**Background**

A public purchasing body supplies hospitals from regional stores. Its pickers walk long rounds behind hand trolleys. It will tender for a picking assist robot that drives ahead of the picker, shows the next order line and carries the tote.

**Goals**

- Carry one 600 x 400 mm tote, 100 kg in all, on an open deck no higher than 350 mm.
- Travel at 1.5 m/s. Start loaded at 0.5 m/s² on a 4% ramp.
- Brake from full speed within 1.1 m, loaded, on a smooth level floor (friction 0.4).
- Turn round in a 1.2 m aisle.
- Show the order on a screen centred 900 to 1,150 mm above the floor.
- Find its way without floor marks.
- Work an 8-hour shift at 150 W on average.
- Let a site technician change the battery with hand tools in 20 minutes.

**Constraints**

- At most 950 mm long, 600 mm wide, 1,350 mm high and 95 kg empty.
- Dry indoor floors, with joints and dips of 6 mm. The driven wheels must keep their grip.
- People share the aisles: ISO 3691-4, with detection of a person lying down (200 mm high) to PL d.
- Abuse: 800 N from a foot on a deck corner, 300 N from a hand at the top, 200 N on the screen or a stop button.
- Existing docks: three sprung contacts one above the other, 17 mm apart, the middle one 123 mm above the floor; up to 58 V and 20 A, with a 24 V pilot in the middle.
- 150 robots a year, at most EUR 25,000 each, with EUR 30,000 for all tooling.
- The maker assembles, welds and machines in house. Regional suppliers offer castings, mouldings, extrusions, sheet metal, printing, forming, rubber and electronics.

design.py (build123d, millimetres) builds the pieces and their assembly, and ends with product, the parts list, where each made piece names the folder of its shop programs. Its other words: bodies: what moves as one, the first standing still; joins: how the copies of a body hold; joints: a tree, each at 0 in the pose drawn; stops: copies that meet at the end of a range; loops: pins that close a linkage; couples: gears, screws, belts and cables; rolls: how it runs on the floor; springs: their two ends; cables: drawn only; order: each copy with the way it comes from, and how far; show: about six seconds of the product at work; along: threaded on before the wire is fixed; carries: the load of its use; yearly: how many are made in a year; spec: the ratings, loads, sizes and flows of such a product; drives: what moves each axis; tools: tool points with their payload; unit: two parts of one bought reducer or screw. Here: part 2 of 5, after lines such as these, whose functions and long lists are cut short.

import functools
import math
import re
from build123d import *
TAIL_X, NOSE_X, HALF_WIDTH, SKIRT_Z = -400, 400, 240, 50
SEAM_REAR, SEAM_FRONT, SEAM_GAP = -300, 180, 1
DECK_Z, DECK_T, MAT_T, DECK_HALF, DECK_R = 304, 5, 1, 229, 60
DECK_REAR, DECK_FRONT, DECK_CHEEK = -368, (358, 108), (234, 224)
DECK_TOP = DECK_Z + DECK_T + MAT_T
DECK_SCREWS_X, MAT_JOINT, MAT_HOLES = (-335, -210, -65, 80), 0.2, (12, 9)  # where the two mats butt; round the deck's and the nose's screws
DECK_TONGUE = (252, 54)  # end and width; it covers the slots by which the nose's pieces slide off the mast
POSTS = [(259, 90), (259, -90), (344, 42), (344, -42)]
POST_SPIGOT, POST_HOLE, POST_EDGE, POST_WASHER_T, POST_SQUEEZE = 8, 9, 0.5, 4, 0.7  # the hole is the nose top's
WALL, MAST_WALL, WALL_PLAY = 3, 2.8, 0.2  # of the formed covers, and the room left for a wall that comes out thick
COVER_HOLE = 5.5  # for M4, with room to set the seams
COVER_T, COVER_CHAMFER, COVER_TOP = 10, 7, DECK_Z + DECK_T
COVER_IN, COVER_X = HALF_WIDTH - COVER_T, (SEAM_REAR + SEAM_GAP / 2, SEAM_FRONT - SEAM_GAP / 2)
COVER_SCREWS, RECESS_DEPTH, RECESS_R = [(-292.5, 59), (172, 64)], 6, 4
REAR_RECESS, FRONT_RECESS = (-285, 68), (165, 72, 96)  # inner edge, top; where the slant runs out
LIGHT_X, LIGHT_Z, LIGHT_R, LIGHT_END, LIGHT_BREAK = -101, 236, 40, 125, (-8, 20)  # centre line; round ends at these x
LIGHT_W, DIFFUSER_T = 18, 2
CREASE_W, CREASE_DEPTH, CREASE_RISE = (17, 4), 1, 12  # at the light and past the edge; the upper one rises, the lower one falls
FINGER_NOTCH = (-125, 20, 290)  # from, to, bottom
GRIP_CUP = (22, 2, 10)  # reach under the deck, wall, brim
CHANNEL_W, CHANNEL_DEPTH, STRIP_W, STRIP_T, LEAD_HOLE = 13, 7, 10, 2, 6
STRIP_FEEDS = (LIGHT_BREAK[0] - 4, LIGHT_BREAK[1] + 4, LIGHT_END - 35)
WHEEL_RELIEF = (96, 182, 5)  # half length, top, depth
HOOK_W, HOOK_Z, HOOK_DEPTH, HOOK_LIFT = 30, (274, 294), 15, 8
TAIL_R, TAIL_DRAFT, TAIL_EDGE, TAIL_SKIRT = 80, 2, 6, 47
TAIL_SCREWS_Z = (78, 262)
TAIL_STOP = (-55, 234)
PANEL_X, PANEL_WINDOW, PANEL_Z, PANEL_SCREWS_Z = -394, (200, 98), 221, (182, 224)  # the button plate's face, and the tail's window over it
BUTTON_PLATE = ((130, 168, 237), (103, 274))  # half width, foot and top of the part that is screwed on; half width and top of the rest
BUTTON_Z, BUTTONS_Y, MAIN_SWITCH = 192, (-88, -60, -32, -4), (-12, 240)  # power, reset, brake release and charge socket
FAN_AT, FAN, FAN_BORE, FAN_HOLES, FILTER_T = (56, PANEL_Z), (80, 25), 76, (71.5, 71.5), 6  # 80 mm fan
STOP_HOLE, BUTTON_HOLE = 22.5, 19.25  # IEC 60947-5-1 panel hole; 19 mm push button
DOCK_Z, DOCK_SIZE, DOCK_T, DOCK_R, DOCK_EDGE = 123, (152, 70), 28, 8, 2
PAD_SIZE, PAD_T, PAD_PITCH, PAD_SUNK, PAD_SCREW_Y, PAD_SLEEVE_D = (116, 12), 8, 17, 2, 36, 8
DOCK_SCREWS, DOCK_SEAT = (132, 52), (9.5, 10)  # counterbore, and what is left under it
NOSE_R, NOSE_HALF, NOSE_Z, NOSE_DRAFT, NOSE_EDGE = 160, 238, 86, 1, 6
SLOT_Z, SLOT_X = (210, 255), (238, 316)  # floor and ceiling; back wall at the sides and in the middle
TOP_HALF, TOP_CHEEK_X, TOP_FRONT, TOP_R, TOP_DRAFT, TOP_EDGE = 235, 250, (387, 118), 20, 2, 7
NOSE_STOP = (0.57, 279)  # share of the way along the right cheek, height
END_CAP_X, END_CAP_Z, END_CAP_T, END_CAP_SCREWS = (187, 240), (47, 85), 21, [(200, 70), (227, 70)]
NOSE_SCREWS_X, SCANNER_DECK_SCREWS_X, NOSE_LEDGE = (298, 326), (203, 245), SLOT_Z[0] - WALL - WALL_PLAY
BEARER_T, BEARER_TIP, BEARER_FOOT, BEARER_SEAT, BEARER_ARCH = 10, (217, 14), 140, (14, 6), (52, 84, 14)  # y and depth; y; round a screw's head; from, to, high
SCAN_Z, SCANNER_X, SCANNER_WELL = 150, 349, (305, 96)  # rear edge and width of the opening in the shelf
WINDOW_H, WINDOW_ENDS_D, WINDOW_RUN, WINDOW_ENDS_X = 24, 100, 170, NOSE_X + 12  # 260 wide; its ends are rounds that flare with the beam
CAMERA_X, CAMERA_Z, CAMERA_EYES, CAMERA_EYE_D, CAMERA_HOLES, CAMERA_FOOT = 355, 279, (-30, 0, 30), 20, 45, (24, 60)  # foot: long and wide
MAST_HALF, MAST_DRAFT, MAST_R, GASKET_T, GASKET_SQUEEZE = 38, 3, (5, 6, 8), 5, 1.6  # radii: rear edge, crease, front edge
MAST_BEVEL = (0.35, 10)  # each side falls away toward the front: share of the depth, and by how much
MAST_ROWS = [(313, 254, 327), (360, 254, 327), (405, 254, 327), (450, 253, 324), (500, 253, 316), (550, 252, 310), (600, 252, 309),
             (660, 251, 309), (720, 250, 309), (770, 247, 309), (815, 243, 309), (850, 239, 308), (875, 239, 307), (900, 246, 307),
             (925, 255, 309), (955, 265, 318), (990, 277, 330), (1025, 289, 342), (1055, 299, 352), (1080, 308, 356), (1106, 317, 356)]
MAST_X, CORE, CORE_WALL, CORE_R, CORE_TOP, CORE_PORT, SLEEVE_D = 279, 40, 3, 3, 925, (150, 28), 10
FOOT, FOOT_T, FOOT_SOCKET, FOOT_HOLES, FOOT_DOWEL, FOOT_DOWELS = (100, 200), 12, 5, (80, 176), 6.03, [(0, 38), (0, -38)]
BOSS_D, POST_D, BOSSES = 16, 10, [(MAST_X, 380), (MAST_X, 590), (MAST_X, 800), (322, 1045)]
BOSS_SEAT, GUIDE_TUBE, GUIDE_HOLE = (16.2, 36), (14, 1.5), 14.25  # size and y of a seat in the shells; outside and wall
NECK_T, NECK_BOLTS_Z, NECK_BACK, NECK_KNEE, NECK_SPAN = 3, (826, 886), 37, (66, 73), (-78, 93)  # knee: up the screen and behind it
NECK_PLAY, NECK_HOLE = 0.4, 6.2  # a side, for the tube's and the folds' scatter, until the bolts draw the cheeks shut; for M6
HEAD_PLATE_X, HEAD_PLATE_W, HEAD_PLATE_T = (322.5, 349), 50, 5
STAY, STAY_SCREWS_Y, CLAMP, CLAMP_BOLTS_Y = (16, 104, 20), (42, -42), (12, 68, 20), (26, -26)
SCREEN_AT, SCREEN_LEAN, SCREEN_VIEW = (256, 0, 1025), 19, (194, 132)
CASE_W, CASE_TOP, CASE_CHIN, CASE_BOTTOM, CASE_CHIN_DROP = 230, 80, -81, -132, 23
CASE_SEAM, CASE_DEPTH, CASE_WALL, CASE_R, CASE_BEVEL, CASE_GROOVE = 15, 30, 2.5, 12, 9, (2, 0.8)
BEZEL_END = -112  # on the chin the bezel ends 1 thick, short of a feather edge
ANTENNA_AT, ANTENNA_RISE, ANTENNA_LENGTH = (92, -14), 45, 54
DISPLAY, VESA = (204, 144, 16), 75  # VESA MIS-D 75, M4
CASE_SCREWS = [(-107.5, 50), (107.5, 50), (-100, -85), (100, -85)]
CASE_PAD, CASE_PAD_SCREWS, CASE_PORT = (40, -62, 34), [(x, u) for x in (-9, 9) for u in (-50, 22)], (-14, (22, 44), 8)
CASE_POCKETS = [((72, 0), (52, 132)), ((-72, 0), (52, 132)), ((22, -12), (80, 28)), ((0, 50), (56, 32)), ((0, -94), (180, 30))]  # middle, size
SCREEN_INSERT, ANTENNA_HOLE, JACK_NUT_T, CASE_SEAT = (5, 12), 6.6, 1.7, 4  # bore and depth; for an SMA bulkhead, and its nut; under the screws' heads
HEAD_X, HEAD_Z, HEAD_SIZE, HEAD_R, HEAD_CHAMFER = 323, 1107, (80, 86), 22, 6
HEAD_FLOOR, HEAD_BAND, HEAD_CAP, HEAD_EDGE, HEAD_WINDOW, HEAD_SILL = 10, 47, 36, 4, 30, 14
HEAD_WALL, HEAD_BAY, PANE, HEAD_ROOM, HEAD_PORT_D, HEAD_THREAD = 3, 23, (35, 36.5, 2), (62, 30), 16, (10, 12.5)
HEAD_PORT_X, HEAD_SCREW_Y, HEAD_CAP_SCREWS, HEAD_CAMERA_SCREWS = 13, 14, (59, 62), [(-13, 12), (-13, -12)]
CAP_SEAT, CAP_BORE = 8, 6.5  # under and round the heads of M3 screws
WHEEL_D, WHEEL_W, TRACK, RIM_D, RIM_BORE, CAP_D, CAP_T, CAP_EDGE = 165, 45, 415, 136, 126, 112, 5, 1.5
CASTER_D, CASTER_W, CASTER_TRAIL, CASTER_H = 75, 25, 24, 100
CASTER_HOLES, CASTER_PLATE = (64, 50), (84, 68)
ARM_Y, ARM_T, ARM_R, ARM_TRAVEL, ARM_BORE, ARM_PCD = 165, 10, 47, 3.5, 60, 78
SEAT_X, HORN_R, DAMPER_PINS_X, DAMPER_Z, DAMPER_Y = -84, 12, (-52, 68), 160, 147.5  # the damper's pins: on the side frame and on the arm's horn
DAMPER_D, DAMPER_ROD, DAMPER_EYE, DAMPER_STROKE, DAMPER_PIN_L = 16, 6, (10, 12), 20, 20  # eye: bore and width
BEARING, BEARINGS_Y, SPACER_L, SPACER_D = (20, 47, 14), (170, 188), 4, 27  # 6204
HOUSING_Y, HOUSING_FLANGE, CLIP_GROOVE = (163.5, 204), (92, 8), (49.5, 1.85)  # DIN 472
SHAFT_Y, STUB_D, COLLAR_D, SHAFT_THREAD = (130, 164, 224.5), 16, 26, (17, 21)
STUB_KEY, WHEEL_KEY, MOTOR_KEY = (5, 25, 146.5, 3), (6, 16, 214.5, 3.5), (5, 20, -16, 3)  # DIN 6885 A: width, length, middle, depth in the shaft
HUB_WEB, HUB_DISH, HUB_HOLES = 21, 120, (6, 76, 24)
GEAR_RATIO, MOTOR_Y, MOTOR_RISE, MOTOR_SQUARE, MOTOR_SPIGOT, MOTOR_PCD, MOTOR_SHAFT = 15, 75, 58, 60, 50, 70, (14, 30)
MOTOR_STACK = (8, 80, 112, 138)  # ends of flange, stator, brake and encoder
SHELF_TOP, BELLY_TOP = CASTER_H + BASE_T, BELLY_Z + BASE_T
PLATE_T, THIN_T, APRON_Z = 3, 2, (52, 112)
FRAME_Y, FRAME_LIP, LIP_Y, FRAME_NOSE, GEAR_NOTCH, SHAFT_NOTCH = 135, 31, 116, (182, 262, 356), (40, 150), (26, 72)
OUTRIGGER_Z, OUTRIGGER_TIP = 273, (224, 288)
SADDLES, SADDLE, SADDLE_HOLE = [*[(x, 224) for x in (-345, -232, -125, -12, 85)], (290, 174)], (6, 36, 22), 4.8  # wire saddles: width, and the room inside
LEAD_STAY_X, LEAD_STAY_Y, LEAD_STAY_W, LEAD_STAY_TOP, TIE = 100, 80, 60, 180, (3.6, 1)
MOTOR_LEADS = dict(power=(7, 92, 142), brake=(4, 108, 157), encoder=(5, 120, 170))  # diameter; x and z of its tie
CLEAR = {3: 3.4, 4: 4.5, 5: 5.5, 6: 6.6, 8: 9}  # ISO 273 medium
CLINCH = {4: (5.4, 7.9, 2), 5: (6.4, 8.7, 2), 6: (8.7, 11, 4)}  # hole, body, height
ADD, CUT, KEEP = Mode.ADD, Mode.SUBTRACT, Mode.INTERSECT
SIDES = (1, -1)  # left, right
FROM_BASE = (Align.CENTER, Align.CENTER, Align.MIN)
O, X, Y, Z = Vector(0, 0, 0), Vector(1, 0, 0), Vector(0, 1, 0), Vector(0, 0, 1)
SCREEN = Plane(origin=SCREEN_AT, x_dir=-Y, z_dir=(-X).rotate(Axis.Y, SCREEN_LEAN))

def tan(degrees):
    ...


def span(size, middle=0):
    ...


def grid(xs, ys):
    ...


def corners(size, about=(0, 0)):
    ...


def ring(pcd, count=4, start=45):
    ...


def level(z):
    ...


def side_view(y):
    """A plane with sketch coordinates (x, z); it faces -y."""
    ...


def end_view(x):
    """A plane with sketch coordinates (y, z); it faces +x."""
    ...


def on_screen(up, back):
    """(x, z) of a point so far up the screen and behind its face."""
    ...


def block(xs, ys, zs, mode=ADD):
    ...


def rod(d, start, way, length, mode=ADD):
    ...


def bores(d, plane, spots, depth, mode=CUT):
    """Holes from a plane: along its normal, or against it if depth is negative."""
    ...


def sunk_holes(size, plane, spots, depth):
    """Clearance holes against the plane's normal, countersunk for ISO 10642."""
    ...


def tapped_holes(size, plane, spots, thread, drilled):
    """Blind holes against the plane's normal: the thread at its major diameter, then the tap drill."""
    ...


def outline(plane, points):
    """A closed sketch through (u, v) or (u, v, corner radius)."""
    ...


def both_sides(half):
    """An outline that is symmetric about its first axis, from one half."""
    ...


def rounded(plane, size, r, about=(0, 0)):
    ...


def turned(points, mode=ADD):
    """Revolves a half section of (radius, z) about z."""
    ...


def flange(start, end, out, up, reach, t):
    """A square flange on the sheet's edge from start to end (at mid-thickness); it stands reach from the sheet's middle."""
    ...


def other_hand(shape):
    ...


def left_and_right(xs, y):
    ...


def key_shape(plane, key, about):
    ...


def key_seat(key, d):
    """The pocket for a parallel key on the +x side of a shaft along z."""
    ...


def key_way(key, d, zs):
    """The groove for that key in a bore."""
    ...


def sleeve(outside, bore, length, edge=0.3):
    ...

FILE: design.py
def housing_section():
    """The spigot's side, the wheel's side and the bore, each from its free end, and the groove; z = 0 on the arm's outer face."""
    face = ARM_Y + ARM_T / 2
    (a, b), (flange_d, flange_t), r, seat = (y - face for y in HOUSING_Y), HOUSING_FLANGE, ARM_BORE / 2, BEARING[1] / 2
    lip, groove = BEARINGS_Y[1] + BEARING[2] - face, BEARINGS_Y[0] - face
    return ([(r - 0.52, a), (r - 0.02, a + 0.5), (r - 0.02, 0), (flange_d / 2, 0)], [(r - 1, b), (r, b - 1), (r, flange_t), (flange_d / 2, flange_t)],
            [(seat + 0.5, a), (seat, a + 0.5), (seat, lip), (seat - 3, lip), (seat - 3, b)], (groove - CLIP_GROOVE[1], groove))


def make_bearing_housing():
    """Both bearings go in from the spigot's end, against the lip, and a ring holds them."""
    spigot, nose, bore, groove = housing_section()
    with BuildPart() as housing:
        turned([*spigot, *nose[::-1], *bore[::-1]])
        rod(CLIP_GROOVE[0], Z * groove[0], Z, CLIP_GROOVE[1], CUT)
        bores(CLEAR[6], Plane.XY, ring(ARM_PCD), HOUSING_FLANGE[1])
    return housing.part


def shaft_section():
    """From the gearbox's end to the wheel's; z = 0 is the middle plane of the robot. Bearing seats k5, the others 0.02 under."""
    (start, collar, end), stub, seat = SHAFT_Y, (STUB_D - 0.02) / 2, (BEARING[0] + 0.01) / 2
    step, hub = BEARINGS_Y[1] + BEARING[2], (BEARING[0] - 0.02) / 2
    return [(0, start), (stub - 1, start), (stub, start + 1), (stub, collar), (COLLAR_D / 2, collar), (COLLAR_D / 2, BEARINGS_Y[0]), (seat, BEARINGS_Y[0]),
            (seat, step), (hub, step + 1), (hub, end - 0.8), (hub - 0.8, end), (0, end)]


def make_wheel_shaft():
    with BuildPart() as shaft:
        turned(shaft_section())
        key_seat(STUB_KEY, STUB_D)
        key_seat(WHEEL_KEY, BEARING[0])
        tapped_holes(6, level(SHAFT_Y[2]), [(0, 0)], *SHAFT_THREAD)
    return shaft.part


INNER_SPACER, OUTER_SPACER = (SPACER_D, BEARING[0] + 0.2, SPACER_L), (BEARING[1] - 0.2, BEARING[1] - 6, SPACER_L)


def make_inner_spacer():
    return sleeve(*INNER_SPACER)


def make_outer_spacer():
    return sleeve(*OUTER_SPACER)


def make_wheel_hub():
    r, bore, face = RIM_D / 2, BEARING[0] / 2, WHEEL_W - CAP_T
    with BuildPart() as hub:
        turned([(bore + 0.5, HUB_WEB), (HUB_DISH / 2, HUB_WEB), (HUB_DISH / 2, 0), (r, 0), (r, WHEEL_W), (RIM_BORE / 2, WHEEL_W), (RIM_BORE / 2, face), (bore, face), (bore, HUB_WEB + 0.5)])
        bores(HUB_HOLES[2], Plane.XY, ring(HUB_HOLES[1], HUB_HOLES[0], 30), WHEEL_W)
        key_way(WHEEL_KEY, BEARING[0], (HUB_WEB, face))
    return hub.part


def make_tread():
    with BuildPart() as tread:
        turned([(RIM_D / 2, 0), (WHEEL_D / 2, 0, 3), (WHEEL_D / 2, WHEEL_W, 3), (RIM_D / 2, WHEEL_W)])
    return tread.part


def make_wheel_cap():
    """It clamps hub, spacers and inner rings against the shaft's collar."""
    with BuildPart() as cap:
        turned([(0, 0), (CAP_D / 2, 0), (CAP_D / 2, CAP_T - CAP_EDGE), (CAP_D / 2 - CAP_EDGE, CAP_T), (0, CAP_T)])
        sunk_holes(6, level(CAP_T), [(0, 0)], CAP_T)
    return cap.part


# Deck
def deck_plan(gap=0):
    return both_sides([(DECK_REAR - gap, DECK_HALF + gap, DECK_R + gap), (SEAM_FRONT, DECK_HALF + gap), (*DECK_CHEEK, TOP_R), (*DECK_FRONT, TOP_R)])


def core_slot(plane, gap=2):
    """It is open to the rear, so that its piece slides off the mast toward the nose"""
    rear, front = SEAM_FRONT - 20, MAST_X + CORE / 2 + gap
    return rounded(plane, (front - rear, CORE + 2 * gap), CORE_R + gap, ((rear + front) / 2, 0))


def deck_layer(z, t, gap, mode):
    """What lies behind (KEEP) or before (CUT) the joint at the nose."""
    (end, width), grow = DECK_TONGUE, gap / 2 if mode == CUT else -gap / 2
    extrude(outline(level(z), deck_plan()), amount=t)
    extrude(outline(level(z), both_sides([(TAIL_X, HALF_WIDTH), (SEAM_FRONT + grow, HALF_WIDTH), (SEAM_FRONT + grow, width / 2 + grow, 4 - grow), (end + grow, width / 2 + grow)])),
            amount=t, mode=mode)


def make_deck():
    """It lifts off by itself, for the battery and the motors."""
    with BuildPart() as deck:
        deck_layer(DECK_Z, DECK_T, SEAM_GAP, KEEP)
        sunk_holes(5, level(DECK_Z + DECK_T), left_and_right(DECK_SCREWS_X, LIP_Y), DECK_T)
    return deck.part


def make_nose_deck():
    with BuildPart() as deck:
        deck_layer(DECK_Z, DECK_T, SEAM_GAP, CUT)
        extrude(core_slot(level(DECK_Z)), amount=DECK_T, mode=CUT)
        bores(CLEAR[4], level(DECK_Z), POSTS, DECK_T)
    return deck.part


def make_deck_mat():
    with BuildPart() as mat:
        deck_layer(DECK_TOP - MAT_T, MAT_T, MAT_JOINT, KEEP)
        bores(MAT_HOLES[0], level(DECK_TOP), left_and_right(DECK_SCREWS_X, LIP_Y), -MAT_T)
    return mat.part


def make_nose_mat():
    with BuildPart() as mat:
        deck_layer(DECK_TOP - MAT_T, MAT_T, MAT_JOINT, CUT)
        extrude(core_slot(level(DECK_TOP)), amount=-MAT_T, mode=CUT)
        bores(MAT_HOLES[1], level(DECK_TOP), POSTS, -MAT_T)
    return mat.part


def make_grip_cup():
    """Glued under the deck behind a side cover's notch, it takes the fingers and keeps them from the electrics; y = 0 is the deck's edge"""
    (a, b, bottom), (reach, t, brim) = FINGER_NOTCH, GRIP_CUP
    with BuildPart() as cup:
        block(span(b - a + 2 * t), (-reach - t, 0), (bottom - DECK_Z - t, 0))
        block(span(b - a + 2 * brim), (-reach - brim, 0), (-t, 0))
        block(span(b - a), (-reach, 0), (bottom - DECK_Z, 0), CUT)
    return cup.part


# Side covers
def light_band(plane, width, long):
    """The long, J-shaped part of the light or the short one before its break, with round ends."""
    top, bottom, r = LIGHT_Z + LIGHT_R, LIGHT_Z - LIGHT_R, width / 2
    with BuildSketch(plane) as band:
        for a, b, z in [(LIGHT_X, LIGHT_BREAK[0], top), (LIGHT_X, LIGHT_END, bottom)] if long else [(LIGHT_BREAK[1], LIGHT_END, top)]:
            with Locations(((a + b) / 2, z)):
                SlotCenterToCenter(b - a, width)
        if long:
            with BuildLine():
                for radius in (LIGHT_R - r, LIGHT_R + r):
                    CenterArc((LIGHT_X, LIGHT_Z), radius, 90, 180)
                for z in (top, bottom):
                    Line((LIGHT_X, z - r), (LIGHT_X, z + r))
            make_face()
    return band.sketch


def crease_plan(s):
    """A wedge from the end of the upper (1) or lower (-1) leg, which narrows to the cover's front edge."""
    z, tip = LIGHT_Z + s * LIGHT_R, SEAM_FRONT + 2 * CREASE_W[1]
    root, point = span(CREASE_W[0], z), span(CREASE_W[1], z + s * CREASE_RISE)
    return [(LIGHT_END, root[0], 2), (tip, point[0], 1.8), (tip, point[1], 1.8), (LIGHT_END, root[1], 2)]


def recess_plans():
    """The screw recesses in the two lower corners; both run out over the edges."""
    rear, front, low = SEAM_REAR - 12, SEAM_FRONT + 12, SKIRT_Z - 12
    x, knee, tip = FRONT_RECESS
    return ([(rear, low), (REAR_RECESS[0], low), (*REAR_RECESS, RECESS_R), (rear, REAR_RECESS[1])],
            [(x, low), (x, knee, RECESS_R), (SEAM_FRONT, tip), (front, tip), (front, low)])


def relief_plan():
    half, top, _ = WHEEL_RELIEF
    return [(-half, SKIRT_Z - 30), (-half, top, 60), (half, top, 60), (half, SKIRT_Z - 30)]


def notch_plan():
    a, b, bottom = FINGER_NOTCH
    return [(a, COVER_TOP + 12), (a, bottom, RECESS_R), (b, bottom, RECESS_R), (b, COVER_TOP + 12)]


@functools.cache
def make_left_cover():
    face, back = side_view(HALF_WIDTH), side_view(COVER_IN)
    with BuildPart() as cover:
        block(COVER_X, (COVER_IN, HALF_WIDTH), (SKIRT_Z, COVER_TOP))
        chamfer(cover.edges().filter_by(Axis.X).group_by(Axis.Z)[-1].sort_by(Axis.Y)[-1], COVER_CHAMFER)
        for long in (True, False):
            extrude(light_band(face, LIGHT_W, long), amount=DIFFUSER_T, dir=-Y, mode=CUT)
            extrude(light_band(face, CHANNEL_W, long), amount=CHANNEL_DEPTH, dir=-Y, mode=CUT)
        for s in SIDES:
            extrude(outline(face, crease_plan(s)), amount=CREASE_DEPTH, mode=CUT)
        for plan in recess_plans():
            extrude(outline(face, plan), amount=RECESS_DEPTH, mode=CUT)
        extrude(outline(face, notch_plan()), amount=COVER_T, mode=CUT)
        extrude(outline(back, relief_plan()), amount=-WHEEL_RELIEF[2], mode=CUT)
        bores(COVER_HOLE, face, COVER_SCREWS, COVER_T)
        bores(LEAD_HOLE, face, grid(STRIP_FEEDS, [LIGHT_Z + LIGHT_R]), COVER_T)
    return cover.part


def make_right_cover():
    return other_hand(make_left_cover())


def flat_band(width, long, t):
    with BuildPart() as band:
        extrude(light_band(Plane.XY, width, long), amount=t, dir=Z)
    return band.part


def make_long_diffuser():
    return flat_band(LIGHT_W - 0.3, True, DIFFUSER_T)


def make_short_diffuser():
    return flat_band(LIGHT_W - 0.3, False, DIFFUSER_T)


HOOK_GROOVE = (COVER_IN - OUTRIGGER_TIP[0] - 0.3, PLATE_T + 0.6, HOOK_LIFT - 1)  # from the cover, width, depth
HOOK_HIGH = HOOK_Z[1] - OUTRIGGER_TIP[1]


def make_cover_hook():
    """Its groove drops over an outrigger's tip; y = 0 is the cover's inner face"""
    start, width, depth = HOOK_GROOVE
    with BuildPart() as hook:
        block(span(HOOK_W), (-HOOK_DEPTH, 0), (-depth, HOOK_HIGH))
        block(span(HOOK_W), (-start - width, -start), (-depth, 0), CUT)
    return hook.part


# Tail
@functools.cache
def tail_body(inset, front=SEAM_REAR - SEAM_GAP / 2, bottom=TAIL_SKIRT):
    """The tail as a solid; its sides and top have draft toward the rear"""
    def fall(x):
        return inset + (SEAM_REAR - x) * tan(TAIL_DRAFT)
    rear = TAIL_X + inset
    with BuildPart() as body:
        extrude(outline(level(bottom), both_sides([(front, HALF_WIDTH - fall(front)), (rear, HALF_WIDTH - fall(rear), TAIL_R - inset)])), amount=DECK_TOP)
        split(bisect_by=Plane(origin=(rear, 0, COVER_TOP - fall(rear)), z_dir=(-tan(TAIL_DRAFT), 0, 1)), keep=Keep.BOTTOM)
        fillet(body.faces().sort_by(Axis.Z)[-1].edges().sort_by(Axis.X)[:-1], TAIL_EDGE - inset)
    return body.part


TAIL_SCREWS, PANEL_SCREWS = (grid((LIP_Y, -LIP_Y), zs) for zs in (TAIL_SCREWS_Z, PANEL_SCREWS_Z))
DOCK_WINDOW = (DOCK_SIZE[0] + 2, DOCK_SIZE[1] + 2)


def make_tail_cover():
    face = end_view(TAIL_X)
    with BuildPart() as cover:
        add(tail_body(0))
        add(tail_body(WALL, SEAM_REAR + 10, TAIL_SKIRT - 10), mode=CUT)
        extrude(outline(level(DECK_Z - 10), deck_plan(SEAM_GAP)), amount=20, mode=CUT)
        extrude(rounded(face, DOCK_WINDOW, DOCK_R + 1, (0, DOCK_Z)), amount=WALL, mode=CUT)
        extrude(rounded(face, PANEL_WINDOW, DOCK_R, (0, PANEL_Z)), amount=WALL, mode=CUT)
        bores(COVER_HOLE, face, TAIL_SCREWS, WALL)
    return cover.part


def make_button_plate():
    """Screwed to the side frames, it carries the switches and the fan, so the tail comes off without a lead"""
    (wide, foot, shoulder), (narrow, top) = BUTTON_PLATE
    face, half = end_view(PANEL_X), [(wide, foot), (wide, shoulder), (narrow, shoulder), (narrow, top)]
    with BuildPart() as plate:
        extrude(outline(face, [(s * y, z, 3) for s in SIDES for y, z in half[::s]]), amount=PLATE_T)
        bores(CLEAR[4], face, PANEL_SCREWS + corners(FAN_HOLES, FAN_AT), PLATE_T)
        bores(STOP_HOLE, face, [TAIL_STOP, MAIN_SWITCH], PLATE_T)
        bores(BUTTON_HOLE, face, grid(BUTTONS_Y, [BUTTON_Z]), PLATE_T)
        bores(FAN_BORE, face, [FAN_AT], PLATE_T)
    return plate.part


PAD_ROWS, LUG_SIDES = (PAD_PITCH, 0, -PAD_PITCH), (-1, -1, 1)  # plus, pilot, minus
PAD_FLOOR = DOCK_T - PAD_SUNK - PAD_T
PAD_SLEEVE = (PAD_SLEEVE_D, CLEAR[5], PAD_FLOOR + 0.2)
SLEEVE_HOLES, PAD_HOLES = ([(k * s * PAD_SCREW_Y, y) for s, y in zip(LUG_SIDES, PAD_ROWS)] for k in (-1, 1))


def pad_pocket(y):
    return rounded(level(PAD_FLOOR), (PAD_SIZE[0] + 0.4, PAD_SIZE[1] + 0.4), PAD_SIZE[1] / 2 - 0.8, (0, y))


def make_charge_block():
    """x across the tail, y up, z rearward. It meets the dock before the stop button does; the pads lie below its face."""
    with BuildPart() as insulator:
        extrude(rounded(Plane.XY, DOCK_SIZE, DOCK_R), amount=DOCK_T)
        chamfer(insulator.faces().sort_by(Axis.Z)[-1].edges(), DOCK_EDGE)
        for y in PAD_ROWS:
            extrude(pad_pocket(y), amount=DOCK_T, mode=CUT)
        bores(CLEAR[5], Plane.XY, PAD_HOLES, DOCK_T)
        bores(PAD_SLEEVE_D + 0.2, Plane.XY, SLEEVE_HOLES, DOCK_T)
        bores(CLEAR[5], Plane.XY, corners(DOCK_SCREWS), DOCK_T)
        bores(DOCK_SEAT[0], level(DOCK_SEAT[1]), corners(DOCK_SCREWS), DOCK_T)
    return insulator.part


def make_pad_sleeve():
    """It carries the current from a pad to its lug, so that no plastic lies in that screw's grip"""
    return sleeve(*PAD_SLEEVE)


def make_charge_pad():
    with BuildPart() as pad:
        extrude(rounded(Plane.XY, PAD_SIZE, PAD_SIZE[1] / 2 - 1), amount=PAD_T)
        bores(5, Plane.XY, grid((-PAD_SCREW_Y, PAD_SCREW_Y), [0]), PAD_T)
    return pad.part


# Nose
@functools.cache
def nose_body(inset, rear=SEAM_FRONT + SEAM_GAP / 2, bottom=NOSE_Z, top=SLOT_Z[1] - SEAM_GAP / 2):
    """The round nose with the floor and back wall of the lidar's slot."""
    grow, beyond = (NOSE_Z - bottom) * tan(NOSE_DRAFT) - inset, 60
    sweep = (SLOT_X[1] - SLOT_X[0]) / NOSE_HALF
    apex = SLOT_X[1] - inset * math.hypot(1, sweep)
    with BuildPart() as slot:
        extrude(outline(level(SLOT_Z[0] - inset), both_sides([(apex, 0, beyond - inset), (apex - sweep * (NOSE_HALF + beyond), NOSE_HALF + beyond),
                                                                 (NOSE_X + beyond, NOSE_HALF + beyond)])), amount=2 * beyond, taper=-2 * NOSE_DRAFT)
        fillet([e for e in slot.faces().sort_by(Axis.Z)[0].edges() if abs(e.center().Y) < NOSE_HALF and e.center().X < NOSE_X], NOSE_EDGE + inset)
    with BuildPart() as body:
        extrude(outline(level(bottom), both_sides([(rear - beyond, NOSE_HALF + grow), (NOSE_X + grow, NOSE_HALF + grow, NOSE_R + grow)])),
                amount=top - bottom + beyond / 2, taper=NOSE_DRAFT)
        add(slot.part, mode=CUT)
        fillet(body.faces().filter_by(Axis.Z).sort_by(Axis.Z)[1].edges().sort_by(Axis.X)[-1], NOSE_EDGE - inset)
        block((rear, NOSE_X + beyond), span(4 * NOSE_HALF), (bottom, top), KEEP)
    return body.part


def make_nose_cover():
    with BuildPart() as cover:
        add(nose_body(0))
        add(nose_body(WALL, SEAM_FRONT - 10, NOSE_Z - 10, SLOT_Z[1] + 10), mode=CUT)
        bores(COVER_HOLE, level(SLOT_Z[0]), left_and_right(NOSE_SCREWS_X, LIP_Y), -WALL)
        with BuildSketch(level(SCAN_Z)), Locations((WINDOW_ENDS_X, 0)):  # the safety scanner's window
            SlotCenterToCenter(WINDOW_RUN, WINDOW_ENDS_D, rotation=90)
        extrude(amount=WINDOW_H / 2, both=True, mode=CUT)
    return cover.part


def top_plan(inset, rear):
    """The faceted plan of the nose top at its lower edge."""
    turn = math.degrees(math.atan2(TOP_HALF - TOP_FRONT[1], TOP_FRONT[0] - TOP_CHEEK_X))
    return both_sides([(rear, TOP_HALF - inset), (TOP_CHEEK_X - inset * tan(turn / 2), TOP_HALF - inset, TOP_R - inset),
                       (TOP_FRONT[0] - inset, TOP_FRONT[1] - inset * tan(45 - turn / 2), TOP_R - inset)])


@functools.cache
def top_body(inset, rear=SEAM_FRONT + SEAM_GAP / 2, bottom=SLOT_Z[1]):
    high = DECK_Z - inset
    with BuildPart() as body:
        loft([outline(level(z), top_plan(inset + (z - SLOT_Z[1]) * tan(TOP_DRAFT), rear - 20)) for z in (bottom, high)], ruled=True)
        fillet(body.faces().sort_by(Axis.Z)[-1].edges().sort_by(Axis.X)[1:], TOP_EDGE - inset)
        split(bisect_by=end_view(rear))
    return body.part


def cheek_plane():
    """On the right cheek, where the stop button sits; it faces outward."""
    a, b = Vector(TOP_CHEEK_X, -TOP_HALF, SLOT_Z[1]), Vector(TOP_FRONT[0], -TOP_FRONT[1], SLOT_Z[1])
    along, rise = (b - a).normalized(), NOSE_STOP[1] - SLOT_Z[1]
    out = along.cross(Z)
    return Plane(origin=a + (b - a) * NOSE_STOP[0] + (Z - out * tan(TOP_DRAFT)) * rise, x_dir=along, z_dir=out + Z * tan(TOP_DRAFT))


def bearer_notch(plane):
    """It lets the bearer through to the nose deck"""
    rear, front = SEAM_FRONT - 20, SCANNER_DECK_SCREWS_X[0] + BEARER_T / 2 + 2
    return rounded(plane, (front - rear, 2 * BEARER_TIP[0] + 4), 4, ((rear + front) / 2, 0))


def make_nose_top():
    with BuildPart() as cover:
        add(top_body(0))
        add(top_body(WALL, SEAM_FRONT - 10, SLOT_Z[1] - 10), mode=CUT)
        for cut_out in (core_slot, bearer_notch):
            extrude(cut_out(level(DECK_Z)), amount=-WALL, mode=CUT)
        bores(CAMERA_EYE_D, end_view(TOP_FRONT[0]), grid(CAMERA_EYES, [CAMERA_Z]), -3 * WALL)  # for the depth camera
        bores(POST_HOLE, level(DECK_Z), POSTS, -WALL)
        bores(STOP_HOLE, cheek_plane().offset(1), [(0, 0)], -2 * WALL)
    return cover.part


@functools.cache
def make_left_end_cap():
    """It closes the end of the switching edge."""
    with BuildPart() as cap:
        block(END_CAP_X, (COVER_IN, COVER_IN + END_CAP_T), END_CAP_Z)
        fillet(cap.faces().sort_by(Axis.Y)[-1].edges(), 4)
        bores(5, side_view(COVER_IN), END_CAP_SCREWS, -10)  # inserts
    return cap.part


def make_right_end_cap():
    return other_hand(make_left_end_cap())


# Mast
CORE_Z = SHELF_TOP + FOOT_T - FOOT_SOCKET


def foot_socket():
    return rounded(level(FOOT_T), (CORE + 0.3, CORE + 0.3), CORE_R + 0.15)


def make_mast_foot():
    """Its socket takes the core; it reaches out to the side frames' feet, and is cut back for the scanner"""
    (x, y), well, well_half = (side / 2 for side in FOOT), SCANNER_WELL[0] - MAST_X, SCANNER_WELL[1] / 2
    with BuildPart() as foot:
        extrude(outline(Plane.XY, both_sides([(-x, y, 10), (x, y, 10), (x, well_half, 3), (well, well_half, 6)])), amount=FOOT_T)
        extrude(foot_socket(), amount=-FOOT_SOCKET, mode=CUT)
        bores(CLEAR[8], Plane.XY, corners(FOOT_HOLES), FOOT_T)
        bores(FOOT_DOWEL, Plane.XY, FOOT_DOWELS, FOOT_T)
        bores(20, Plane.XY, [(0, 0)], FOOT_T)  # drain
    return foot.part

def make_mast_core():
    """Square tube, drawn with z as above the floor. The leads are drawn into it on the bench, and come out by the port at its foot"""
    inside = CORE - 2 * CORE_WALL
    with BuildPart() as core:
        extrude(rounded(level(CORE_Z), (CORE, CORE), CORE_R), amount=CORE_TOP - CORE_Z)
        block(span(inside), span(inside), (CORE_Z, CORE_TOP), CUT)
        bores(CORE_PORT[1], Plane.YZ, [(0, CORE_PORT[0])], -CORE)
        bores(SLEEVE_D, side_view(CORE), grid([0], NECK_BOLTS_Z), 2 * CORE)
        bores(GUIDE_HOLE, side_view(CORE), [(0, z) for _, z in BOSSES[:-1]], 2 * CORE)
    return core.part


CORE_SLEEVE, GUIDE_L = (SLEEVE_D - 0.05, NECK_HOLE, CORE - 0.2), CORE - 1


def make_core_sleeve():
    """Glued into reamed holes, just under the core's faces, it keeps the neck's bolt from crushing the tube"""
    return sleeve(*CORE_SLEEVE)


def make_guide_tube():
    """Glued through the core, it leads a shell post past the leads"""
    outside, wall = GUIDE_TUBE
    with BuildPart() as tube:
        Cylinder(outside / 2, GUIDE_L)
        Cylinder(outside / 2 - wall, GUIDE_L, mode=CUT)
    return tube.part


def make_mast_stay():
    """A bar that bridges the scanner deck's slot; the core is clamped to it"""
    with BuildPart() as stay:
        Box(*STAY, align=FROM_BASE)
        bores(CLEAR[6], Plane.XY, grid([0], STAY_SCREWS_Y), STAY[2])
        bores(5, end_view(-STAY[0] / 2), grid(CLAMP_BOLTS_Y, [STAY[2] / 2]), STAY[0])
    return stay.part


def make_mast_clamp():
    """Two bolts beside the core draw it toward the stay"""
    with BuildPart() as clamp:
        Box(*CLAMP)
        bores(CLEAR[5], end_view(-CLAMP[0] / 2), grid(CLAMP_BOLTS_Y, [0]), CLAMP[0])
    return clamp.part


NECK_HALF, NECK_TOP = CORE / 2 + NECK_PLAY + NECK_T, HEAD_Z - HEAD_PLATE_T
HEAD_SCREWS, HEAD_PORT = grid([HEAD_X + HEAD_PORT_X], (HEAD_SCREW_Y, -HEAD_SCREW_Y)), (HEAD_X + HEAD_PORT_X, 0)


def screen_port(z, grow=0):
    """The slot through which the display's plugs stand, in the screen's coordinates."""
    middle, (width, high), r = CASE_PORT
    return rounded(level(z), (width + 2 * grow, high + 2 * grow), r + grow, (0, middle))


def make_neck():
    """A channel whose long cheeks are drawn onto the core by two bolts; its web carries the screen, and its cheeks the head plate"""
    t, (low, high), lean = NECK_T, NECK_SPAN, math.radians(SCREEN_LEAN)
    web, root, flat = NECK_BACK + t / 2, NECK_BACK + 2 * t, NECK_HALF - 2 * t
    rear, front, bottom = MAST_X - 13, MAST_X + 19, NECK_BOLTS_Z[0] - 14
    root_top = SCREEN_AT[0] + root / math.cos(lean) + (NECK_TOP - SCREEN_AT[2]) * math.tan(lean)
    cheek = [(rear, bottom, 5), (front, bottom, 5), (front, CORE_TOP - 5), on_screen(*NECK_KNEE), (HEAD_PLATE_X[1] - 2, NECK_TOP), (root_top, NECK_TOP),
             on_screen(low - 6, root), (rear, CORE_TOP - 5)]
    with BuildPart() as neck:
        extrude(outline(SCREEN.offset(-NECK_BACK), [(-flat, low), (flat, low), (flat, high), (-flat, high)]), amount=-t)
        for s in SIDES:
            flange(*[SCREEN.from_local_coords((s * flat, u, -web)) for u in NECK_SPAN], SCREEN.x_dir * s, -SCREEN.z_dir, 3 * t, t)
            extrude(outline(side_view(s * NECK_HALF), cheek), amount=s * t)
        bores(NECK_HOLE, side_view(CORE), grid([MAST_X], NECK_BOLTS_Z), 2 * CORE)
        bores(BOSS_D + 2, side_view(CORE), BOSSES[-1:], 2 * CORE)
        bores(CLEAR[4], SCREEN.offset(-NECK_BACK), CASE_PAD_SCREWS, -t)
        extrude(SCREEN * screen_port(-NECK_BACK), amount=-t, mode=CUT)
    return neck.part


def make_head_plate():
    """Welded across the neck's cheeks"""
    rear, front = HEAD_PLATE_X
    with BuildPart() as plate:
        extrude(rounded(level(NECK_TOP), (front - rear, HEAD_PLATE_W), 3, ((rear + front) / 2, 0)), amount=HEAD_PLATE_T)
        bores(CLEAR[4], level(NECK_TOP), HEAD_SCREWS, HEAD_PLATE_T)
        bores(HEAD_PORT_D, level(NECK_TOP), [HEAD_PORT], HEAD_PLATE_T)
    return plate.part


def mast_section(rear, front, inset, parting):
    half, (share, fall) = MAST_HALF - inset, MAST_BEVEL
    lean, run = half * tan(MAST_DRAFT), share * (front - rear + 2 * inset)
    slant = math.degrees(math.atan2(fall, run))
    return [(rear + parting * tan(MAST_DRAFT), parting), (rear + lean, half, MAST_R[0] - inset), (front + inset - run - inset * tan(slant / 2), half, MAST_R[1] - inset),
            (front - lean, MAST_HALF - fall - inset * tan(45 - slant / 2), MAST_R[2] - inset), (front - parting * tan(MAST_DRAFT), parting)]


@functools.cache
def mast_body(inset, parting=0):
    """The left half of the mast, lofted through its rows and run on past both ends."""
    (z0, rear0, front0), (z1, rear1, front1) = MAST_ROWS[0], MAST_ROWS[-1]
    rows, sections = [(z0 - 45, rear0, front0), *MAST_ROWS, (z1 + 26, rear1 + 9, front1)], []
    for k, (z, rear, front) in enumerate(rows):
        below, above = rows[max(k - 1, 0)], rows[min(k + 1, len(rows) - 1)]
        steep = [math.hypot(1, (above[i] - below[i]) / (above[0] - below[0])) for i in (1, 2)]
        sections.append(outline(level(z), mast_section(rear + inset * steep[0], front - inset * steep[1], inset, parting)))
    with BuildPart() as body:
        loft(sections)
    return body.part


NOTCH_DEPTH = CASE_PAD[0] / 2 + 1


def shell_notch():
    """It clears the screen's pad."""
    low, high = CASE_PAD[1] - 1, CASE_PAD[2] + 1
    return outline(Plane.XZ, [(*on_screen(u, back), 6) for u, back in ((low, 20), (high, 20), (high, 48), (low, 48))])


@functools.cache
def mast_shell():
    with BuildPart() as shell:
        add(mast_body(0))
        add(mast_body(MAST_WALL, -10), mode=CUT)
        block((0, NOSE_X), (WALL_PLAY, 2 * MAST_HALF), (DECK_TOP + GASKET_T - GASKET_SQUEEZE, MAST_ROWS[-1][0]), KEEP)
        extrude(shell_notch(), amount=NOTCH_DEPTH, both=True, mode=CUT)
        bores(BOSS_SEAT[0], side_view(BOSS_SEAT[1]), BOSSES, WALL)
    return shell.part


def make_left_mast_shell():
    with BuildPart() as shell:
        add(mast_shell())
        bores(CLEAR[4], side_view(MAST_HALF + 1), BOSSES, 2 * WALL)
    return shell.part


def make_right_mast_shell():
    return other_hand(mast_shell())


SHELL_BOSS, POST_INSERT = (BOSS_D, CLEAR[4], BOSS_SEAT[1] - CORE / 2), (5, 14)


def make_shell_boss():
    """Glued into its seat in the left shell, it bears on the core"""
    return sleeve(*SHELL_BOSS)


def shell_post_section():
    r, foot = POST_D / 2, SHELL_BOSS[2]
    return [(0, 0), (BOSS_D / 2, 0), (BOSS_D / 2, foot), (r, foot), (r, foot + CORE - 1), (r - 1, foot + CORE), (0, foot + CORE)]


def make_shell_post():
    """Glued into its seat in the right shell, it reaches through the core to the boss of the left one"""
    with BuildPart() as post:
        turned(shell_post_section())
        bores(POST_INSERT[0], level(SHELL_BOSS[2] + CORE), [(0, 0)], -POST_INSERT[1])
    return post.part


def make_mast_gasket():
    _, rear, front = MAST_ROWS[0]
    with BuildPart() as gasket:
        extrude(outline(level(DECK_TOP), both_sides(mast_section(rear - 2, front + 2, -2, 0)[1:-1])), amount=GASKET_T)
        extrude(rounded(level(DECK_TOP), (CORE + 1, CORE + 1), CORE_R + 0.5, (MAST_X, 0)), amount=GASKET_T, mode=CUT)
    return gasket.part


# Screen
@functools.cache
def case_body(inset):
    """The screen's housing as a solid, with its sloping chin and bevelled back."""
    slope = CASE_CHIN_DROP / (CASE_CHIN - CASE_BOTTOM)
    with BuildPart() as body:
        extrude(rounded(level(-inset), (CASE_W - 2 * inset, CASE_TOP - CASE_BOTTOM - 2 * inset), CASE_R - inset, (0, (CASE_TOP + CASE_BOTTOM) / 2)),
                amount=2 * inset - CASE_DEPTH)
        chamfer(body.faces().sort_by(Axis.Z)[0].edges(), CASE_BEVEL - 0.6 * inset)
        split(bisect_by=Plane(origin=(0, CASE_CHIN, -inset * math.hypot(1, slope)), z_dir=(0, -slope, 1)), keep=Keep.BOTTOM)
    return body.part


def make_screen_bezel():
    with BuildPart() as bezel:
        add(case_body(0))
        add(case_body(CASE_WALL), mode=CUT)
        bores(10, Plane.XY, CASE_SCREWS, -CASE_DEPTH, ADD)
        add(case_body(0), mode=KEEP)
        split(bisect_by=level(-CASE_SEAM), keep=Keep.TOP)
        split(bisect_by=side_view(BEZEL_END), keep=Keep.BOTTOM)
        extrude(rounded(Plane.XY, SCREEN_VIEW, 2), amount=-CASE_WALL, mode=CUT)
        block(span(CASE_W), (CASE_CHIN + 1, CASE_CHIN + 1 + CASE_GROOVE[0]), (-CASE_GROOVE[1], 0), CUT)  # between the display's frame and the chin
        bores(4, level(-CASE_SEAM), CASE_SCREWS, 8)  # inserts
    return bezel.part


DISPLAY_BACK = -CASE_WALL - 0.2 - DISPLAY[2]


def display_seat():
    return rounded(level(DISPLAY_BACK), (DISPLAY[0] + 1, DISPLAY[1] + 1), 3.5)


def screen_pad():
    width, low, high = CASE_PAD
    return rounded(level(-CASE_DEPTH), (width, high - low), 3, (0, (low + high) / 2))


def case_pockets():
    return [rounded(level(CASE_WALL - CASE_DEPTH), size, 8, middle) for middle, size in CASE_POCKETS]


def make_screen_back():
    """The display is screwed into its seat; its pad reaches through the mast shells to the neck."""
    back = Plane(origin=(0, 0, -CASE_DEPTH), x_dir=-X, z_dir=-Z)
    with BuildPart() as case:
        add(case_body(0))
        split(bisect_by=level(-CASE_SEAM), keep=Keep.BOTTOM)
        extrude(screen_pad(), amount=CASE_DEPTH - NECK_BACK)
        for pocket in (display_seat(), *case_pockets()):
            extrude(pocket, amount=CASE_DEPTH, mode=CUT)
        sunk_holes(4, back, corners((VESA, VESA)), CASE_DEPTH)
        bores(SCREEN_INSERT[0], level(-NECK_BACK), CASE_PAD_SCREWS, SCREEN_INSERT[1])
        extrude(screen_port(-NECK_BACK), amount=NECK_BACK, mode=CUT)
        bores(CLEAR[3], level(-CASE_DEPTH), CASE_SCREWS, CASE_DEPTH)
        bores(CAP_BORE, level(-CASE_DEPTH), CASE_SCREWS, CASE_DEPTH - CASE_SEAM - CASE_SEAT)
        bores(ANTENNA_HOLE, level(-CASE_DEPTH), [ANTENNA_AT], CASE_WALL)
    return case.part


# Head
def head_pocket():
    """A cross whose arms end at the four windows."""
    x, y, bay = HEAD_SIZE[0] / 2 - HEAD_WALL, HEAD_SIZE[1] / 2 - HEAD_WALL, HEAD_BAY
    quarter = [(x, bay, 5.5), (bay, bay, 6), (bay, y, 5.5)]
    return both_sides(quarter + [(-u, v, r) for u, v, r in reversed(quarter)])


def make_head_carrier():
    under = Plane(origin=O, x_dir=X, z_dir=-Z)
    with BuildPart() as carrier:
        extrude(rounded(Plane.XY, HEAD_SIZE, HEAD_R), amount=HEAD_BAND)
        chamfer(carrier.faces().sort_by(Axis.Z)[0].edges(), HEAD_CHAMFER)
        extrude(outline(level(HEAD_FLOOR), head_pocket()), amount=HEAD_BAND, mode=CUT)
        block(span(2 * HEAD_SIZE[0]), span(HEAD_WINDOW), (HEAD_SILL, HEAD_BAND), CUT)
        block(span(HEAD_WINDOW), span(2 * HEAD_SIZE[1]), (HEAD_SILL, HEAD_BAND), CUT)
        tapped_holes(3, level(HEAD_BAND), corners(HEAD_CAP_SCREWS), *HEAD_THREAD)
        bores(4, Plane.XY, grid([HEAD_PORT_X], (HEAD_SCREW_Y, -HEAD_SCREW_Y)), HEAD_FLOOR)
        bores(HEAD_PORT_D, Plane.XY, [(HEAD_PORT_X, 0)], HEAD_FLOOR)
        sunk_holes(3, under, HEAD_CAMERA_SCREWS, HEAD_FLOOR)
    return carrier.part


def make_head_cap():
    with BuildPart() as cap:
        extrude(rounded(Plane.XY, HEAD_SIZE, HEAD_R), amount=HEAD_CAP)
        fillet(cap.faces().sort_by(Axis.Z)[-1].edges(), HEAD_EDGE)
        rod(HEAD_ROOM[0], O, Z, HEAD_ROOM[1], CUT)
        bores(CLEAR[3], Plane.XY, corners(HEAD_CAP_SCREWS), HEAD_CAP)
        bores(CAP_BORE, level(CAP_SEAT), corners(HEAD_CAP_SCREWS), HEAD_CAP)
    return cap.part


def make_head_window():
    with BuildPart() as pane:
        extrude(rounded(Plane.XY, PANE[:2], 1), amount=PANE[2])
    return pane.part


# Standard parts, to the sizes of their standards
@functools.cache
def screw(standard, d, length):
    head = {"ISO4762": {3: (5.5, 3), 4: (7, 4), 5: (8.5, 5), 6: (10, 6), 8: (13, 8)}, "ISO7380": {3: (5.7, 1.65), 4: (7.6, 2.2), 5: (9.5, 2.75), 6: (10.5, 3.3), 8: (14, 4.4)}}
    with BuildPart() as bolt:
        if standard == "ISO10642":
            turned([(0, 0), (1.12 * d, 0), (d / 2, -0.62 * d), (d / 2, -length), (0, -length)])
            top = 0
        else:
            across, top = head[standard][d]
            crown = [(across / 2, top)] if standard == "ISO4762" else [(across / 2, 0.15 * top), (0.4 * across, 0.6 * top), (0.22 * across + 0.3, top)]
            turned([(0, top), *crown[::-1], (across / 2, 0), (d / 2, 0), (d / 2, -length), (0, -length)])
        with BuildSketch(level(top)):
            RegularPolygon(0.3 * d, 6, major_radius=False)
        extrude(amount=-0.35 * d, mode=CUT)
    return bolt.part


def lock_nut(d):
    flats, high, collar = {6: (10, 5.2, 7), 8: (13, 6.8, 9.2)}[d]
    with BuildPart() as nut:
        with BuildSketch():
            RegularPolygon(flats / 2, 6, major_radius=False)
        extrude(amount=high)
        rod(0.9 * flats, O, Z, collar)
        rod(d, O, Z, collar, CUT)
    return nut.part


def collar(*steps, bore=0):
    """A stepped ring or pin: (diameter, z from, z to) for each step."""
    with BuildPart() as part:
        for d, a, b in steps:
            rod(d, (0, 0, a), Z, b - a)
        if bore:
            Cylinder(bore / 2, 2 * DECK_Z, mode=CUT)
    return part.part


def set_screw(d, length):
    with BuildPart() as grub:
        rod(d, O, -Z, length)
        with BuildSketch():
            RegularPolygon(d / 4, 6, major_radius=False)
        extrude(amount=-0.35 * d, mode=CUT)
    return grub.part


def clinch_nut(d):
    hole, body, high = CLINCH[d]
    return collar((hole, -0.9, 0), (body, 0, high), bore=d)


def lead_bush(d, length):
    """It is squeezed into a hole of diameter d, up to its collar at z = 0."""
    return collar((d + 0.4, -length, 0), (d + 3, 0, 1.5), bore=d - 2.5)


def screen_bush():
    """An oblong one for the neck's slot, in the screen's coordinates."""
    with BuildPart() as bush:
        for grow, z, high, mode in ((0.2, 0, NECK_T, ADD), (1.5, NECK_T, 1.5, ADD), (-1, 0, NECK_T + 1.5, CUT)):
            extrude(screen_port(-NECK_BACK - z, grow), amount=-high, mode=mode)
    return bush.part


def wire_saddle():
    """Its dart snaps through the side frame, whose inner face is z = 0; the leads are pressed in through its slit."""
    (width, high, deep), t = SADDLE, 1.5
    with BuildPart() as saddle:
        extrude(rounded(Plane.YZ, (high + 2 * t, deep + 2 * t), 2 + t, (0, -deep / 2 - t)), amount=width / 2, both=True)
        extrude(rounded(Plane.YZ, (high, deep), 2, (0, -deep / 2 - t)), amount=width / 2, both=True, mode=CUT)
        block(span(width), span(t), (-deep - 2 * t, -deep), CUT)
        r = SADDLE_HOLE / 2
        turned([(0, 0), (r - 0.1, 0), (r - 0.1, PLATE_T + 0.1), (r + 0.4, PLATE_T + 0.1), (r - 1, PLATE_T + 4), (0, PLATE_T + 4)])
    return saddle.part


def cable_tie(kind):
    """Drawn shut round a lead and the stay behind it; the lead's axis is z."""
    r, (w, t) = MOTOR_LEADS[kind][0] / 2, TIE
    back = -r - THIN_T
    with BuildPart() as tie:
        for grow, mode in ((t, ADD), (0, CUT)):
            extrude(outline(Plane.YX, both_sides([(back - grow, r + grow), (r + grow, r + grow, r + grow - 0.5)])), amount=w / 2, both=True, mode=mode)
        block(span(5), (back - t - 4, back - t), span(5))
    return tie.part


def open_ring(outside, bore, t, gap):
    with BuildPart() as clip:
        add(collar((outside, 0, t), bore=bore))
        block((0, outside), span(gap), (0, t), CUT)
    return clip.part


def parallel_key(key):
    with BuildPart() as bar:
        extrude(key_shape(Plane.XY, key, (0, 0)), amount=key[0])
    return bar.part


# Bought units
GEAR_FLANGE, GEAR_FACE = (72, 14), ARM_Y - ARM_T / 2


def gearbox():
    """Right-angle planetary unit: y along the axle from the middle plane, the motor's flange on top."""
    r, (size, t) = MOTOR_SQUARE / 2, GEAR_FLANGE
    with BuildPart() as case:
        extrude(rounded(side_view(GEAR_FACE), (size, size), 8), amount=t)
        rod(ARM_BORE - 0.03, (0, GEAR_FACE, 0), Y, 3)
        rod(2 * r, (0, MOTOR_Y - r, 0), Y, GEAR_FACE - t - MOTOR_Y + r)
        block(span(2 * r), span(2 * r, MOTOR_Y), (0, MOTOR_RISE))
        rod(30.1, (0, MOTOR_Y - 23, 0), Y, GEAR_FACE, CUT)  # output
        rod(52, (0, 111.8, 0), Y, 14.4, CUT)  # planet carrier
        rod(24.1, (0, MOTOR_Y, 0), Z, MOTOR_RISE, CUT)  # input
        rod(35, (0, MOTOR_Y, 31.8), Z, 6.4, CUT)
        rod(48, (0, MOTOR_Y + 12.5, 0), Y, 7, CUT)  # crown wheel
        rod(MOTOR_SPIGOT + 0.03, (0, MOTOR_Y, MOTOR_RISE), -Z, 3.5, CUT)
        bores(6, side_view(GEAR_FACE), ring(ARM_PCD), t)
        bores(5, level(MOTOR_RISE), [(x, MOTOR_Y + y) for x, y in ring(MOTOR_PCD)], -14)
    return case.part


def gearbox_output():
    with BuildPart() as shaft:
        add(collar((30, MOTOR_Y - 22, GEAR_FACE + 2), (46, MOTOR_Y + 13, MOTOR_Y + 19), (50, 112, 126)))
        rod(STUB_D, (0, 0, SHAFT_Y[0] - 2), Z, 40, CUT)
        key_way(STUB_KEY, STUB_D, (SHAFT_Y[0] - 2, SHAFT_Y[1]))
    return shaft.part


def gearbox_input():
    with BuildPart() as pinion:
        add(collar((24, 16, MOTOR_RISE - 4), (34, 32, 38)))
        rod(MOTOR_SHAFT[0], (0, 0, MOTOR_RISE - MOTOR_SHAFT[1] - 1), Z, 40, CUT)
        key_way(MOTOR_KEY, MOTOR_SHAFT[0], (MOTOR_RISE - MOTOR_SHAFT[1] - 1, MOTOR_RISE))
    return pinion.part


MOTOR_PLUGS, MOTOR_PLUG_X = dict(power=62, brake=97, encoder=125), 44


def motor_plug(kind, size):
    block((20, MOTOR_PLUG_X), span(size), span(size, MOTOR_PLUGS[kind]))


def motor_stator():
    """60 mm flange, 50 mm spigot, four holes on a 70 mm circle, 14 mm shaft."""
    flange_t, top = MOTOR_STACK[:2]
    with BuildPart() as stator:
        extrude(rounded(Plane.XY, (MOTOR_SQUARE, MOTOR_SQUARE), 3), amount=top)
        rod(MOTOR_SPIGOT, O, -Z, 3)
        for x, y in corners((MOTOR_SQUARE, MOTOR_SQUARE)):
            extrude(rounded(level(flange_t), (22, 22), 5, (x, y)), amount=top, mode=CUT)
        motor_plug("power", 16)
        bores(CLEAR[5], Plane.XY, ring(MOTOR_PCD), flange_t)
        rod(MOTOR_SHAFT[0] + 0.1, (0, 0, -3), Z, top + 3, CUT)
        rod(36, (0, 0, 14.8), Z, 58.4, CUT)
    return stator.part


def motor_rotor():
    with BuildPart() as rotor:
        add(collar((MOTOR_SHAFT[0], -MOTOR_SHAFT[1], MOTOR_STACK[3] - 8), (35, 15, 73)))
        key_seat(MOTOR_KEY, MOTOR_SHAFT[0])
    return rotor.part


MOTOR_DISCS = dict(brake=(44, 86, 4), encoder=(34, 122, 1.5))  # diameter, underside, thickness


def motor_can(kind, d, zs):
    """The housing of the brake or of the encoder, round its disc."""
    disc, z, t = MOTOR_DISCS[kind]
    with BuildPart() as can:
        rod(d, (0, 0, zs[0]), Z, zs[1] - zs[0])
        motor_plug(kind, 12)
        rod(MOTOR_SHAFT[0] + 1, (0, 0, zs[0]), Z, MOTOR_STACK[3] - 6 - zs[0], CUT)
        rod(disc + 2, (0, 0, z - 0.3), Z, t + 0.6, CUT)
    return can.part


def motor_disc(kind):
    d, z, t = MOTOR_DISCS[kind]
    return collar((d, z, z + t), bore=MOTOR_SHAFT[0])


def caster_plate():
    with BuildPart() as plate:
        extrude(rounded(level(CASTER_H - 4), CASTER_PLATE, 8), amount=4)
        add(collar((54, CASTER_H - 12, CASTER_H - 4), (12, CASTER_H - 18, CASTER_H - 12), (20, CASTER_H - 20, CASTER_H - 17.1)))
        bores(CLEAR[6], level(CASTER_H), corners(CASTER_HOLES), -4)
    return plate.part


def caster_fork():
    axle, inside, crown = (-CASTER_TRAIL, CASTER_D / 2), CASTER_W / 2 + 1, CASTER_H - 17
    with BuildPart() as fork:
        add(collar((54, crown, crown + 4.9), bore=12.1))
        for s in SIDES:
            extrude(outline(side_view(s * inside), [(-21, crown), (20, crown), (12, crown - 22, 20), (axle[0] + 3, axle[1] - 16, 8), (axle[0] - 14, axle[1] - 3, 8)]), amount=-3 * s)
        rod(10, (axle[0], -inside, axle[1]), Y, 2 * inside)
    return fork.part


def caster_wheel():
    r, w = CASTER_D / 2, CASTER_W / 2
    with BuildPart() as wheel:
        turned(both_sides([(5.05, w + 0.7), (11, w + 0.7), (12, w - 4), (r - 11, w - 4), (r - 10, w), (r, w, 4)]))
    return wheel.part


DAMPER_L, PISTON_X, PISTON = DAMPER_PINS_X[1] - DAMPER_PINS_X[0], 55, (12, 10)  # at mid-stroke; across and long


def damper_eye(x):
    bore, width = DAMPER_EYE
    rod(DAMPER_D, (x, -width / 2, 0), Y, width)
    rod(bore + 0.06, (x, -DAMPER_D, 0), Y, 2 * DAMPER_D, CUT)


def damper_tube():
    """It lies along x, from its eye at the origin."""
    (d, long), reach = PISTON, DAMPER_STROKE + PISTON[1]
    with BuildPart() as body:
        rod(DAMPER_D, X * (DAMPER_D / 2 + 2), X, PISTON_X + reach / 2)
        rod(long, O, X, DAMPER_D)
        rod(d + 0.1, X * (PISTON_X - reach / 2), X, reach, CUT)
        rod(DAMPER_ROD + 0.1, X * PISTON_X, X, DAMPER_L, CUT)
        damper_eye(0)
    return body.part


def damper_rod():
    d, long = PISTON
    with BuildPart() as piston:
        rod(d, X * (PISTON_X - long / 2), X, long)
        rod(DAMPER_ROD, X * PISTON_X, X, DAMPER_L - PISTON_X)
        damper_eye(DAMPER_L)
    return piston.part


def damper_pin():
    """It is captive in its eye, and tapped through; z = 0 is its hexagon's face on the frame or the arm."""
    near, far = span(DAMPER_EYE[1] + 0.2, DAMPER_Y - FRAME_Y)
    with BuildPart() as pin:
        with BuildSketch():
            RegularPolygon(6.5, 6, major_radius=False)
        extrude(amount=near)
        add(collar((DAMPER_EYE[0], near, far), (13, far, DAMPER_PIN_L)))
        rod(6, O, Z, DAMPER_PIN_L, CUT)
    return pin.part
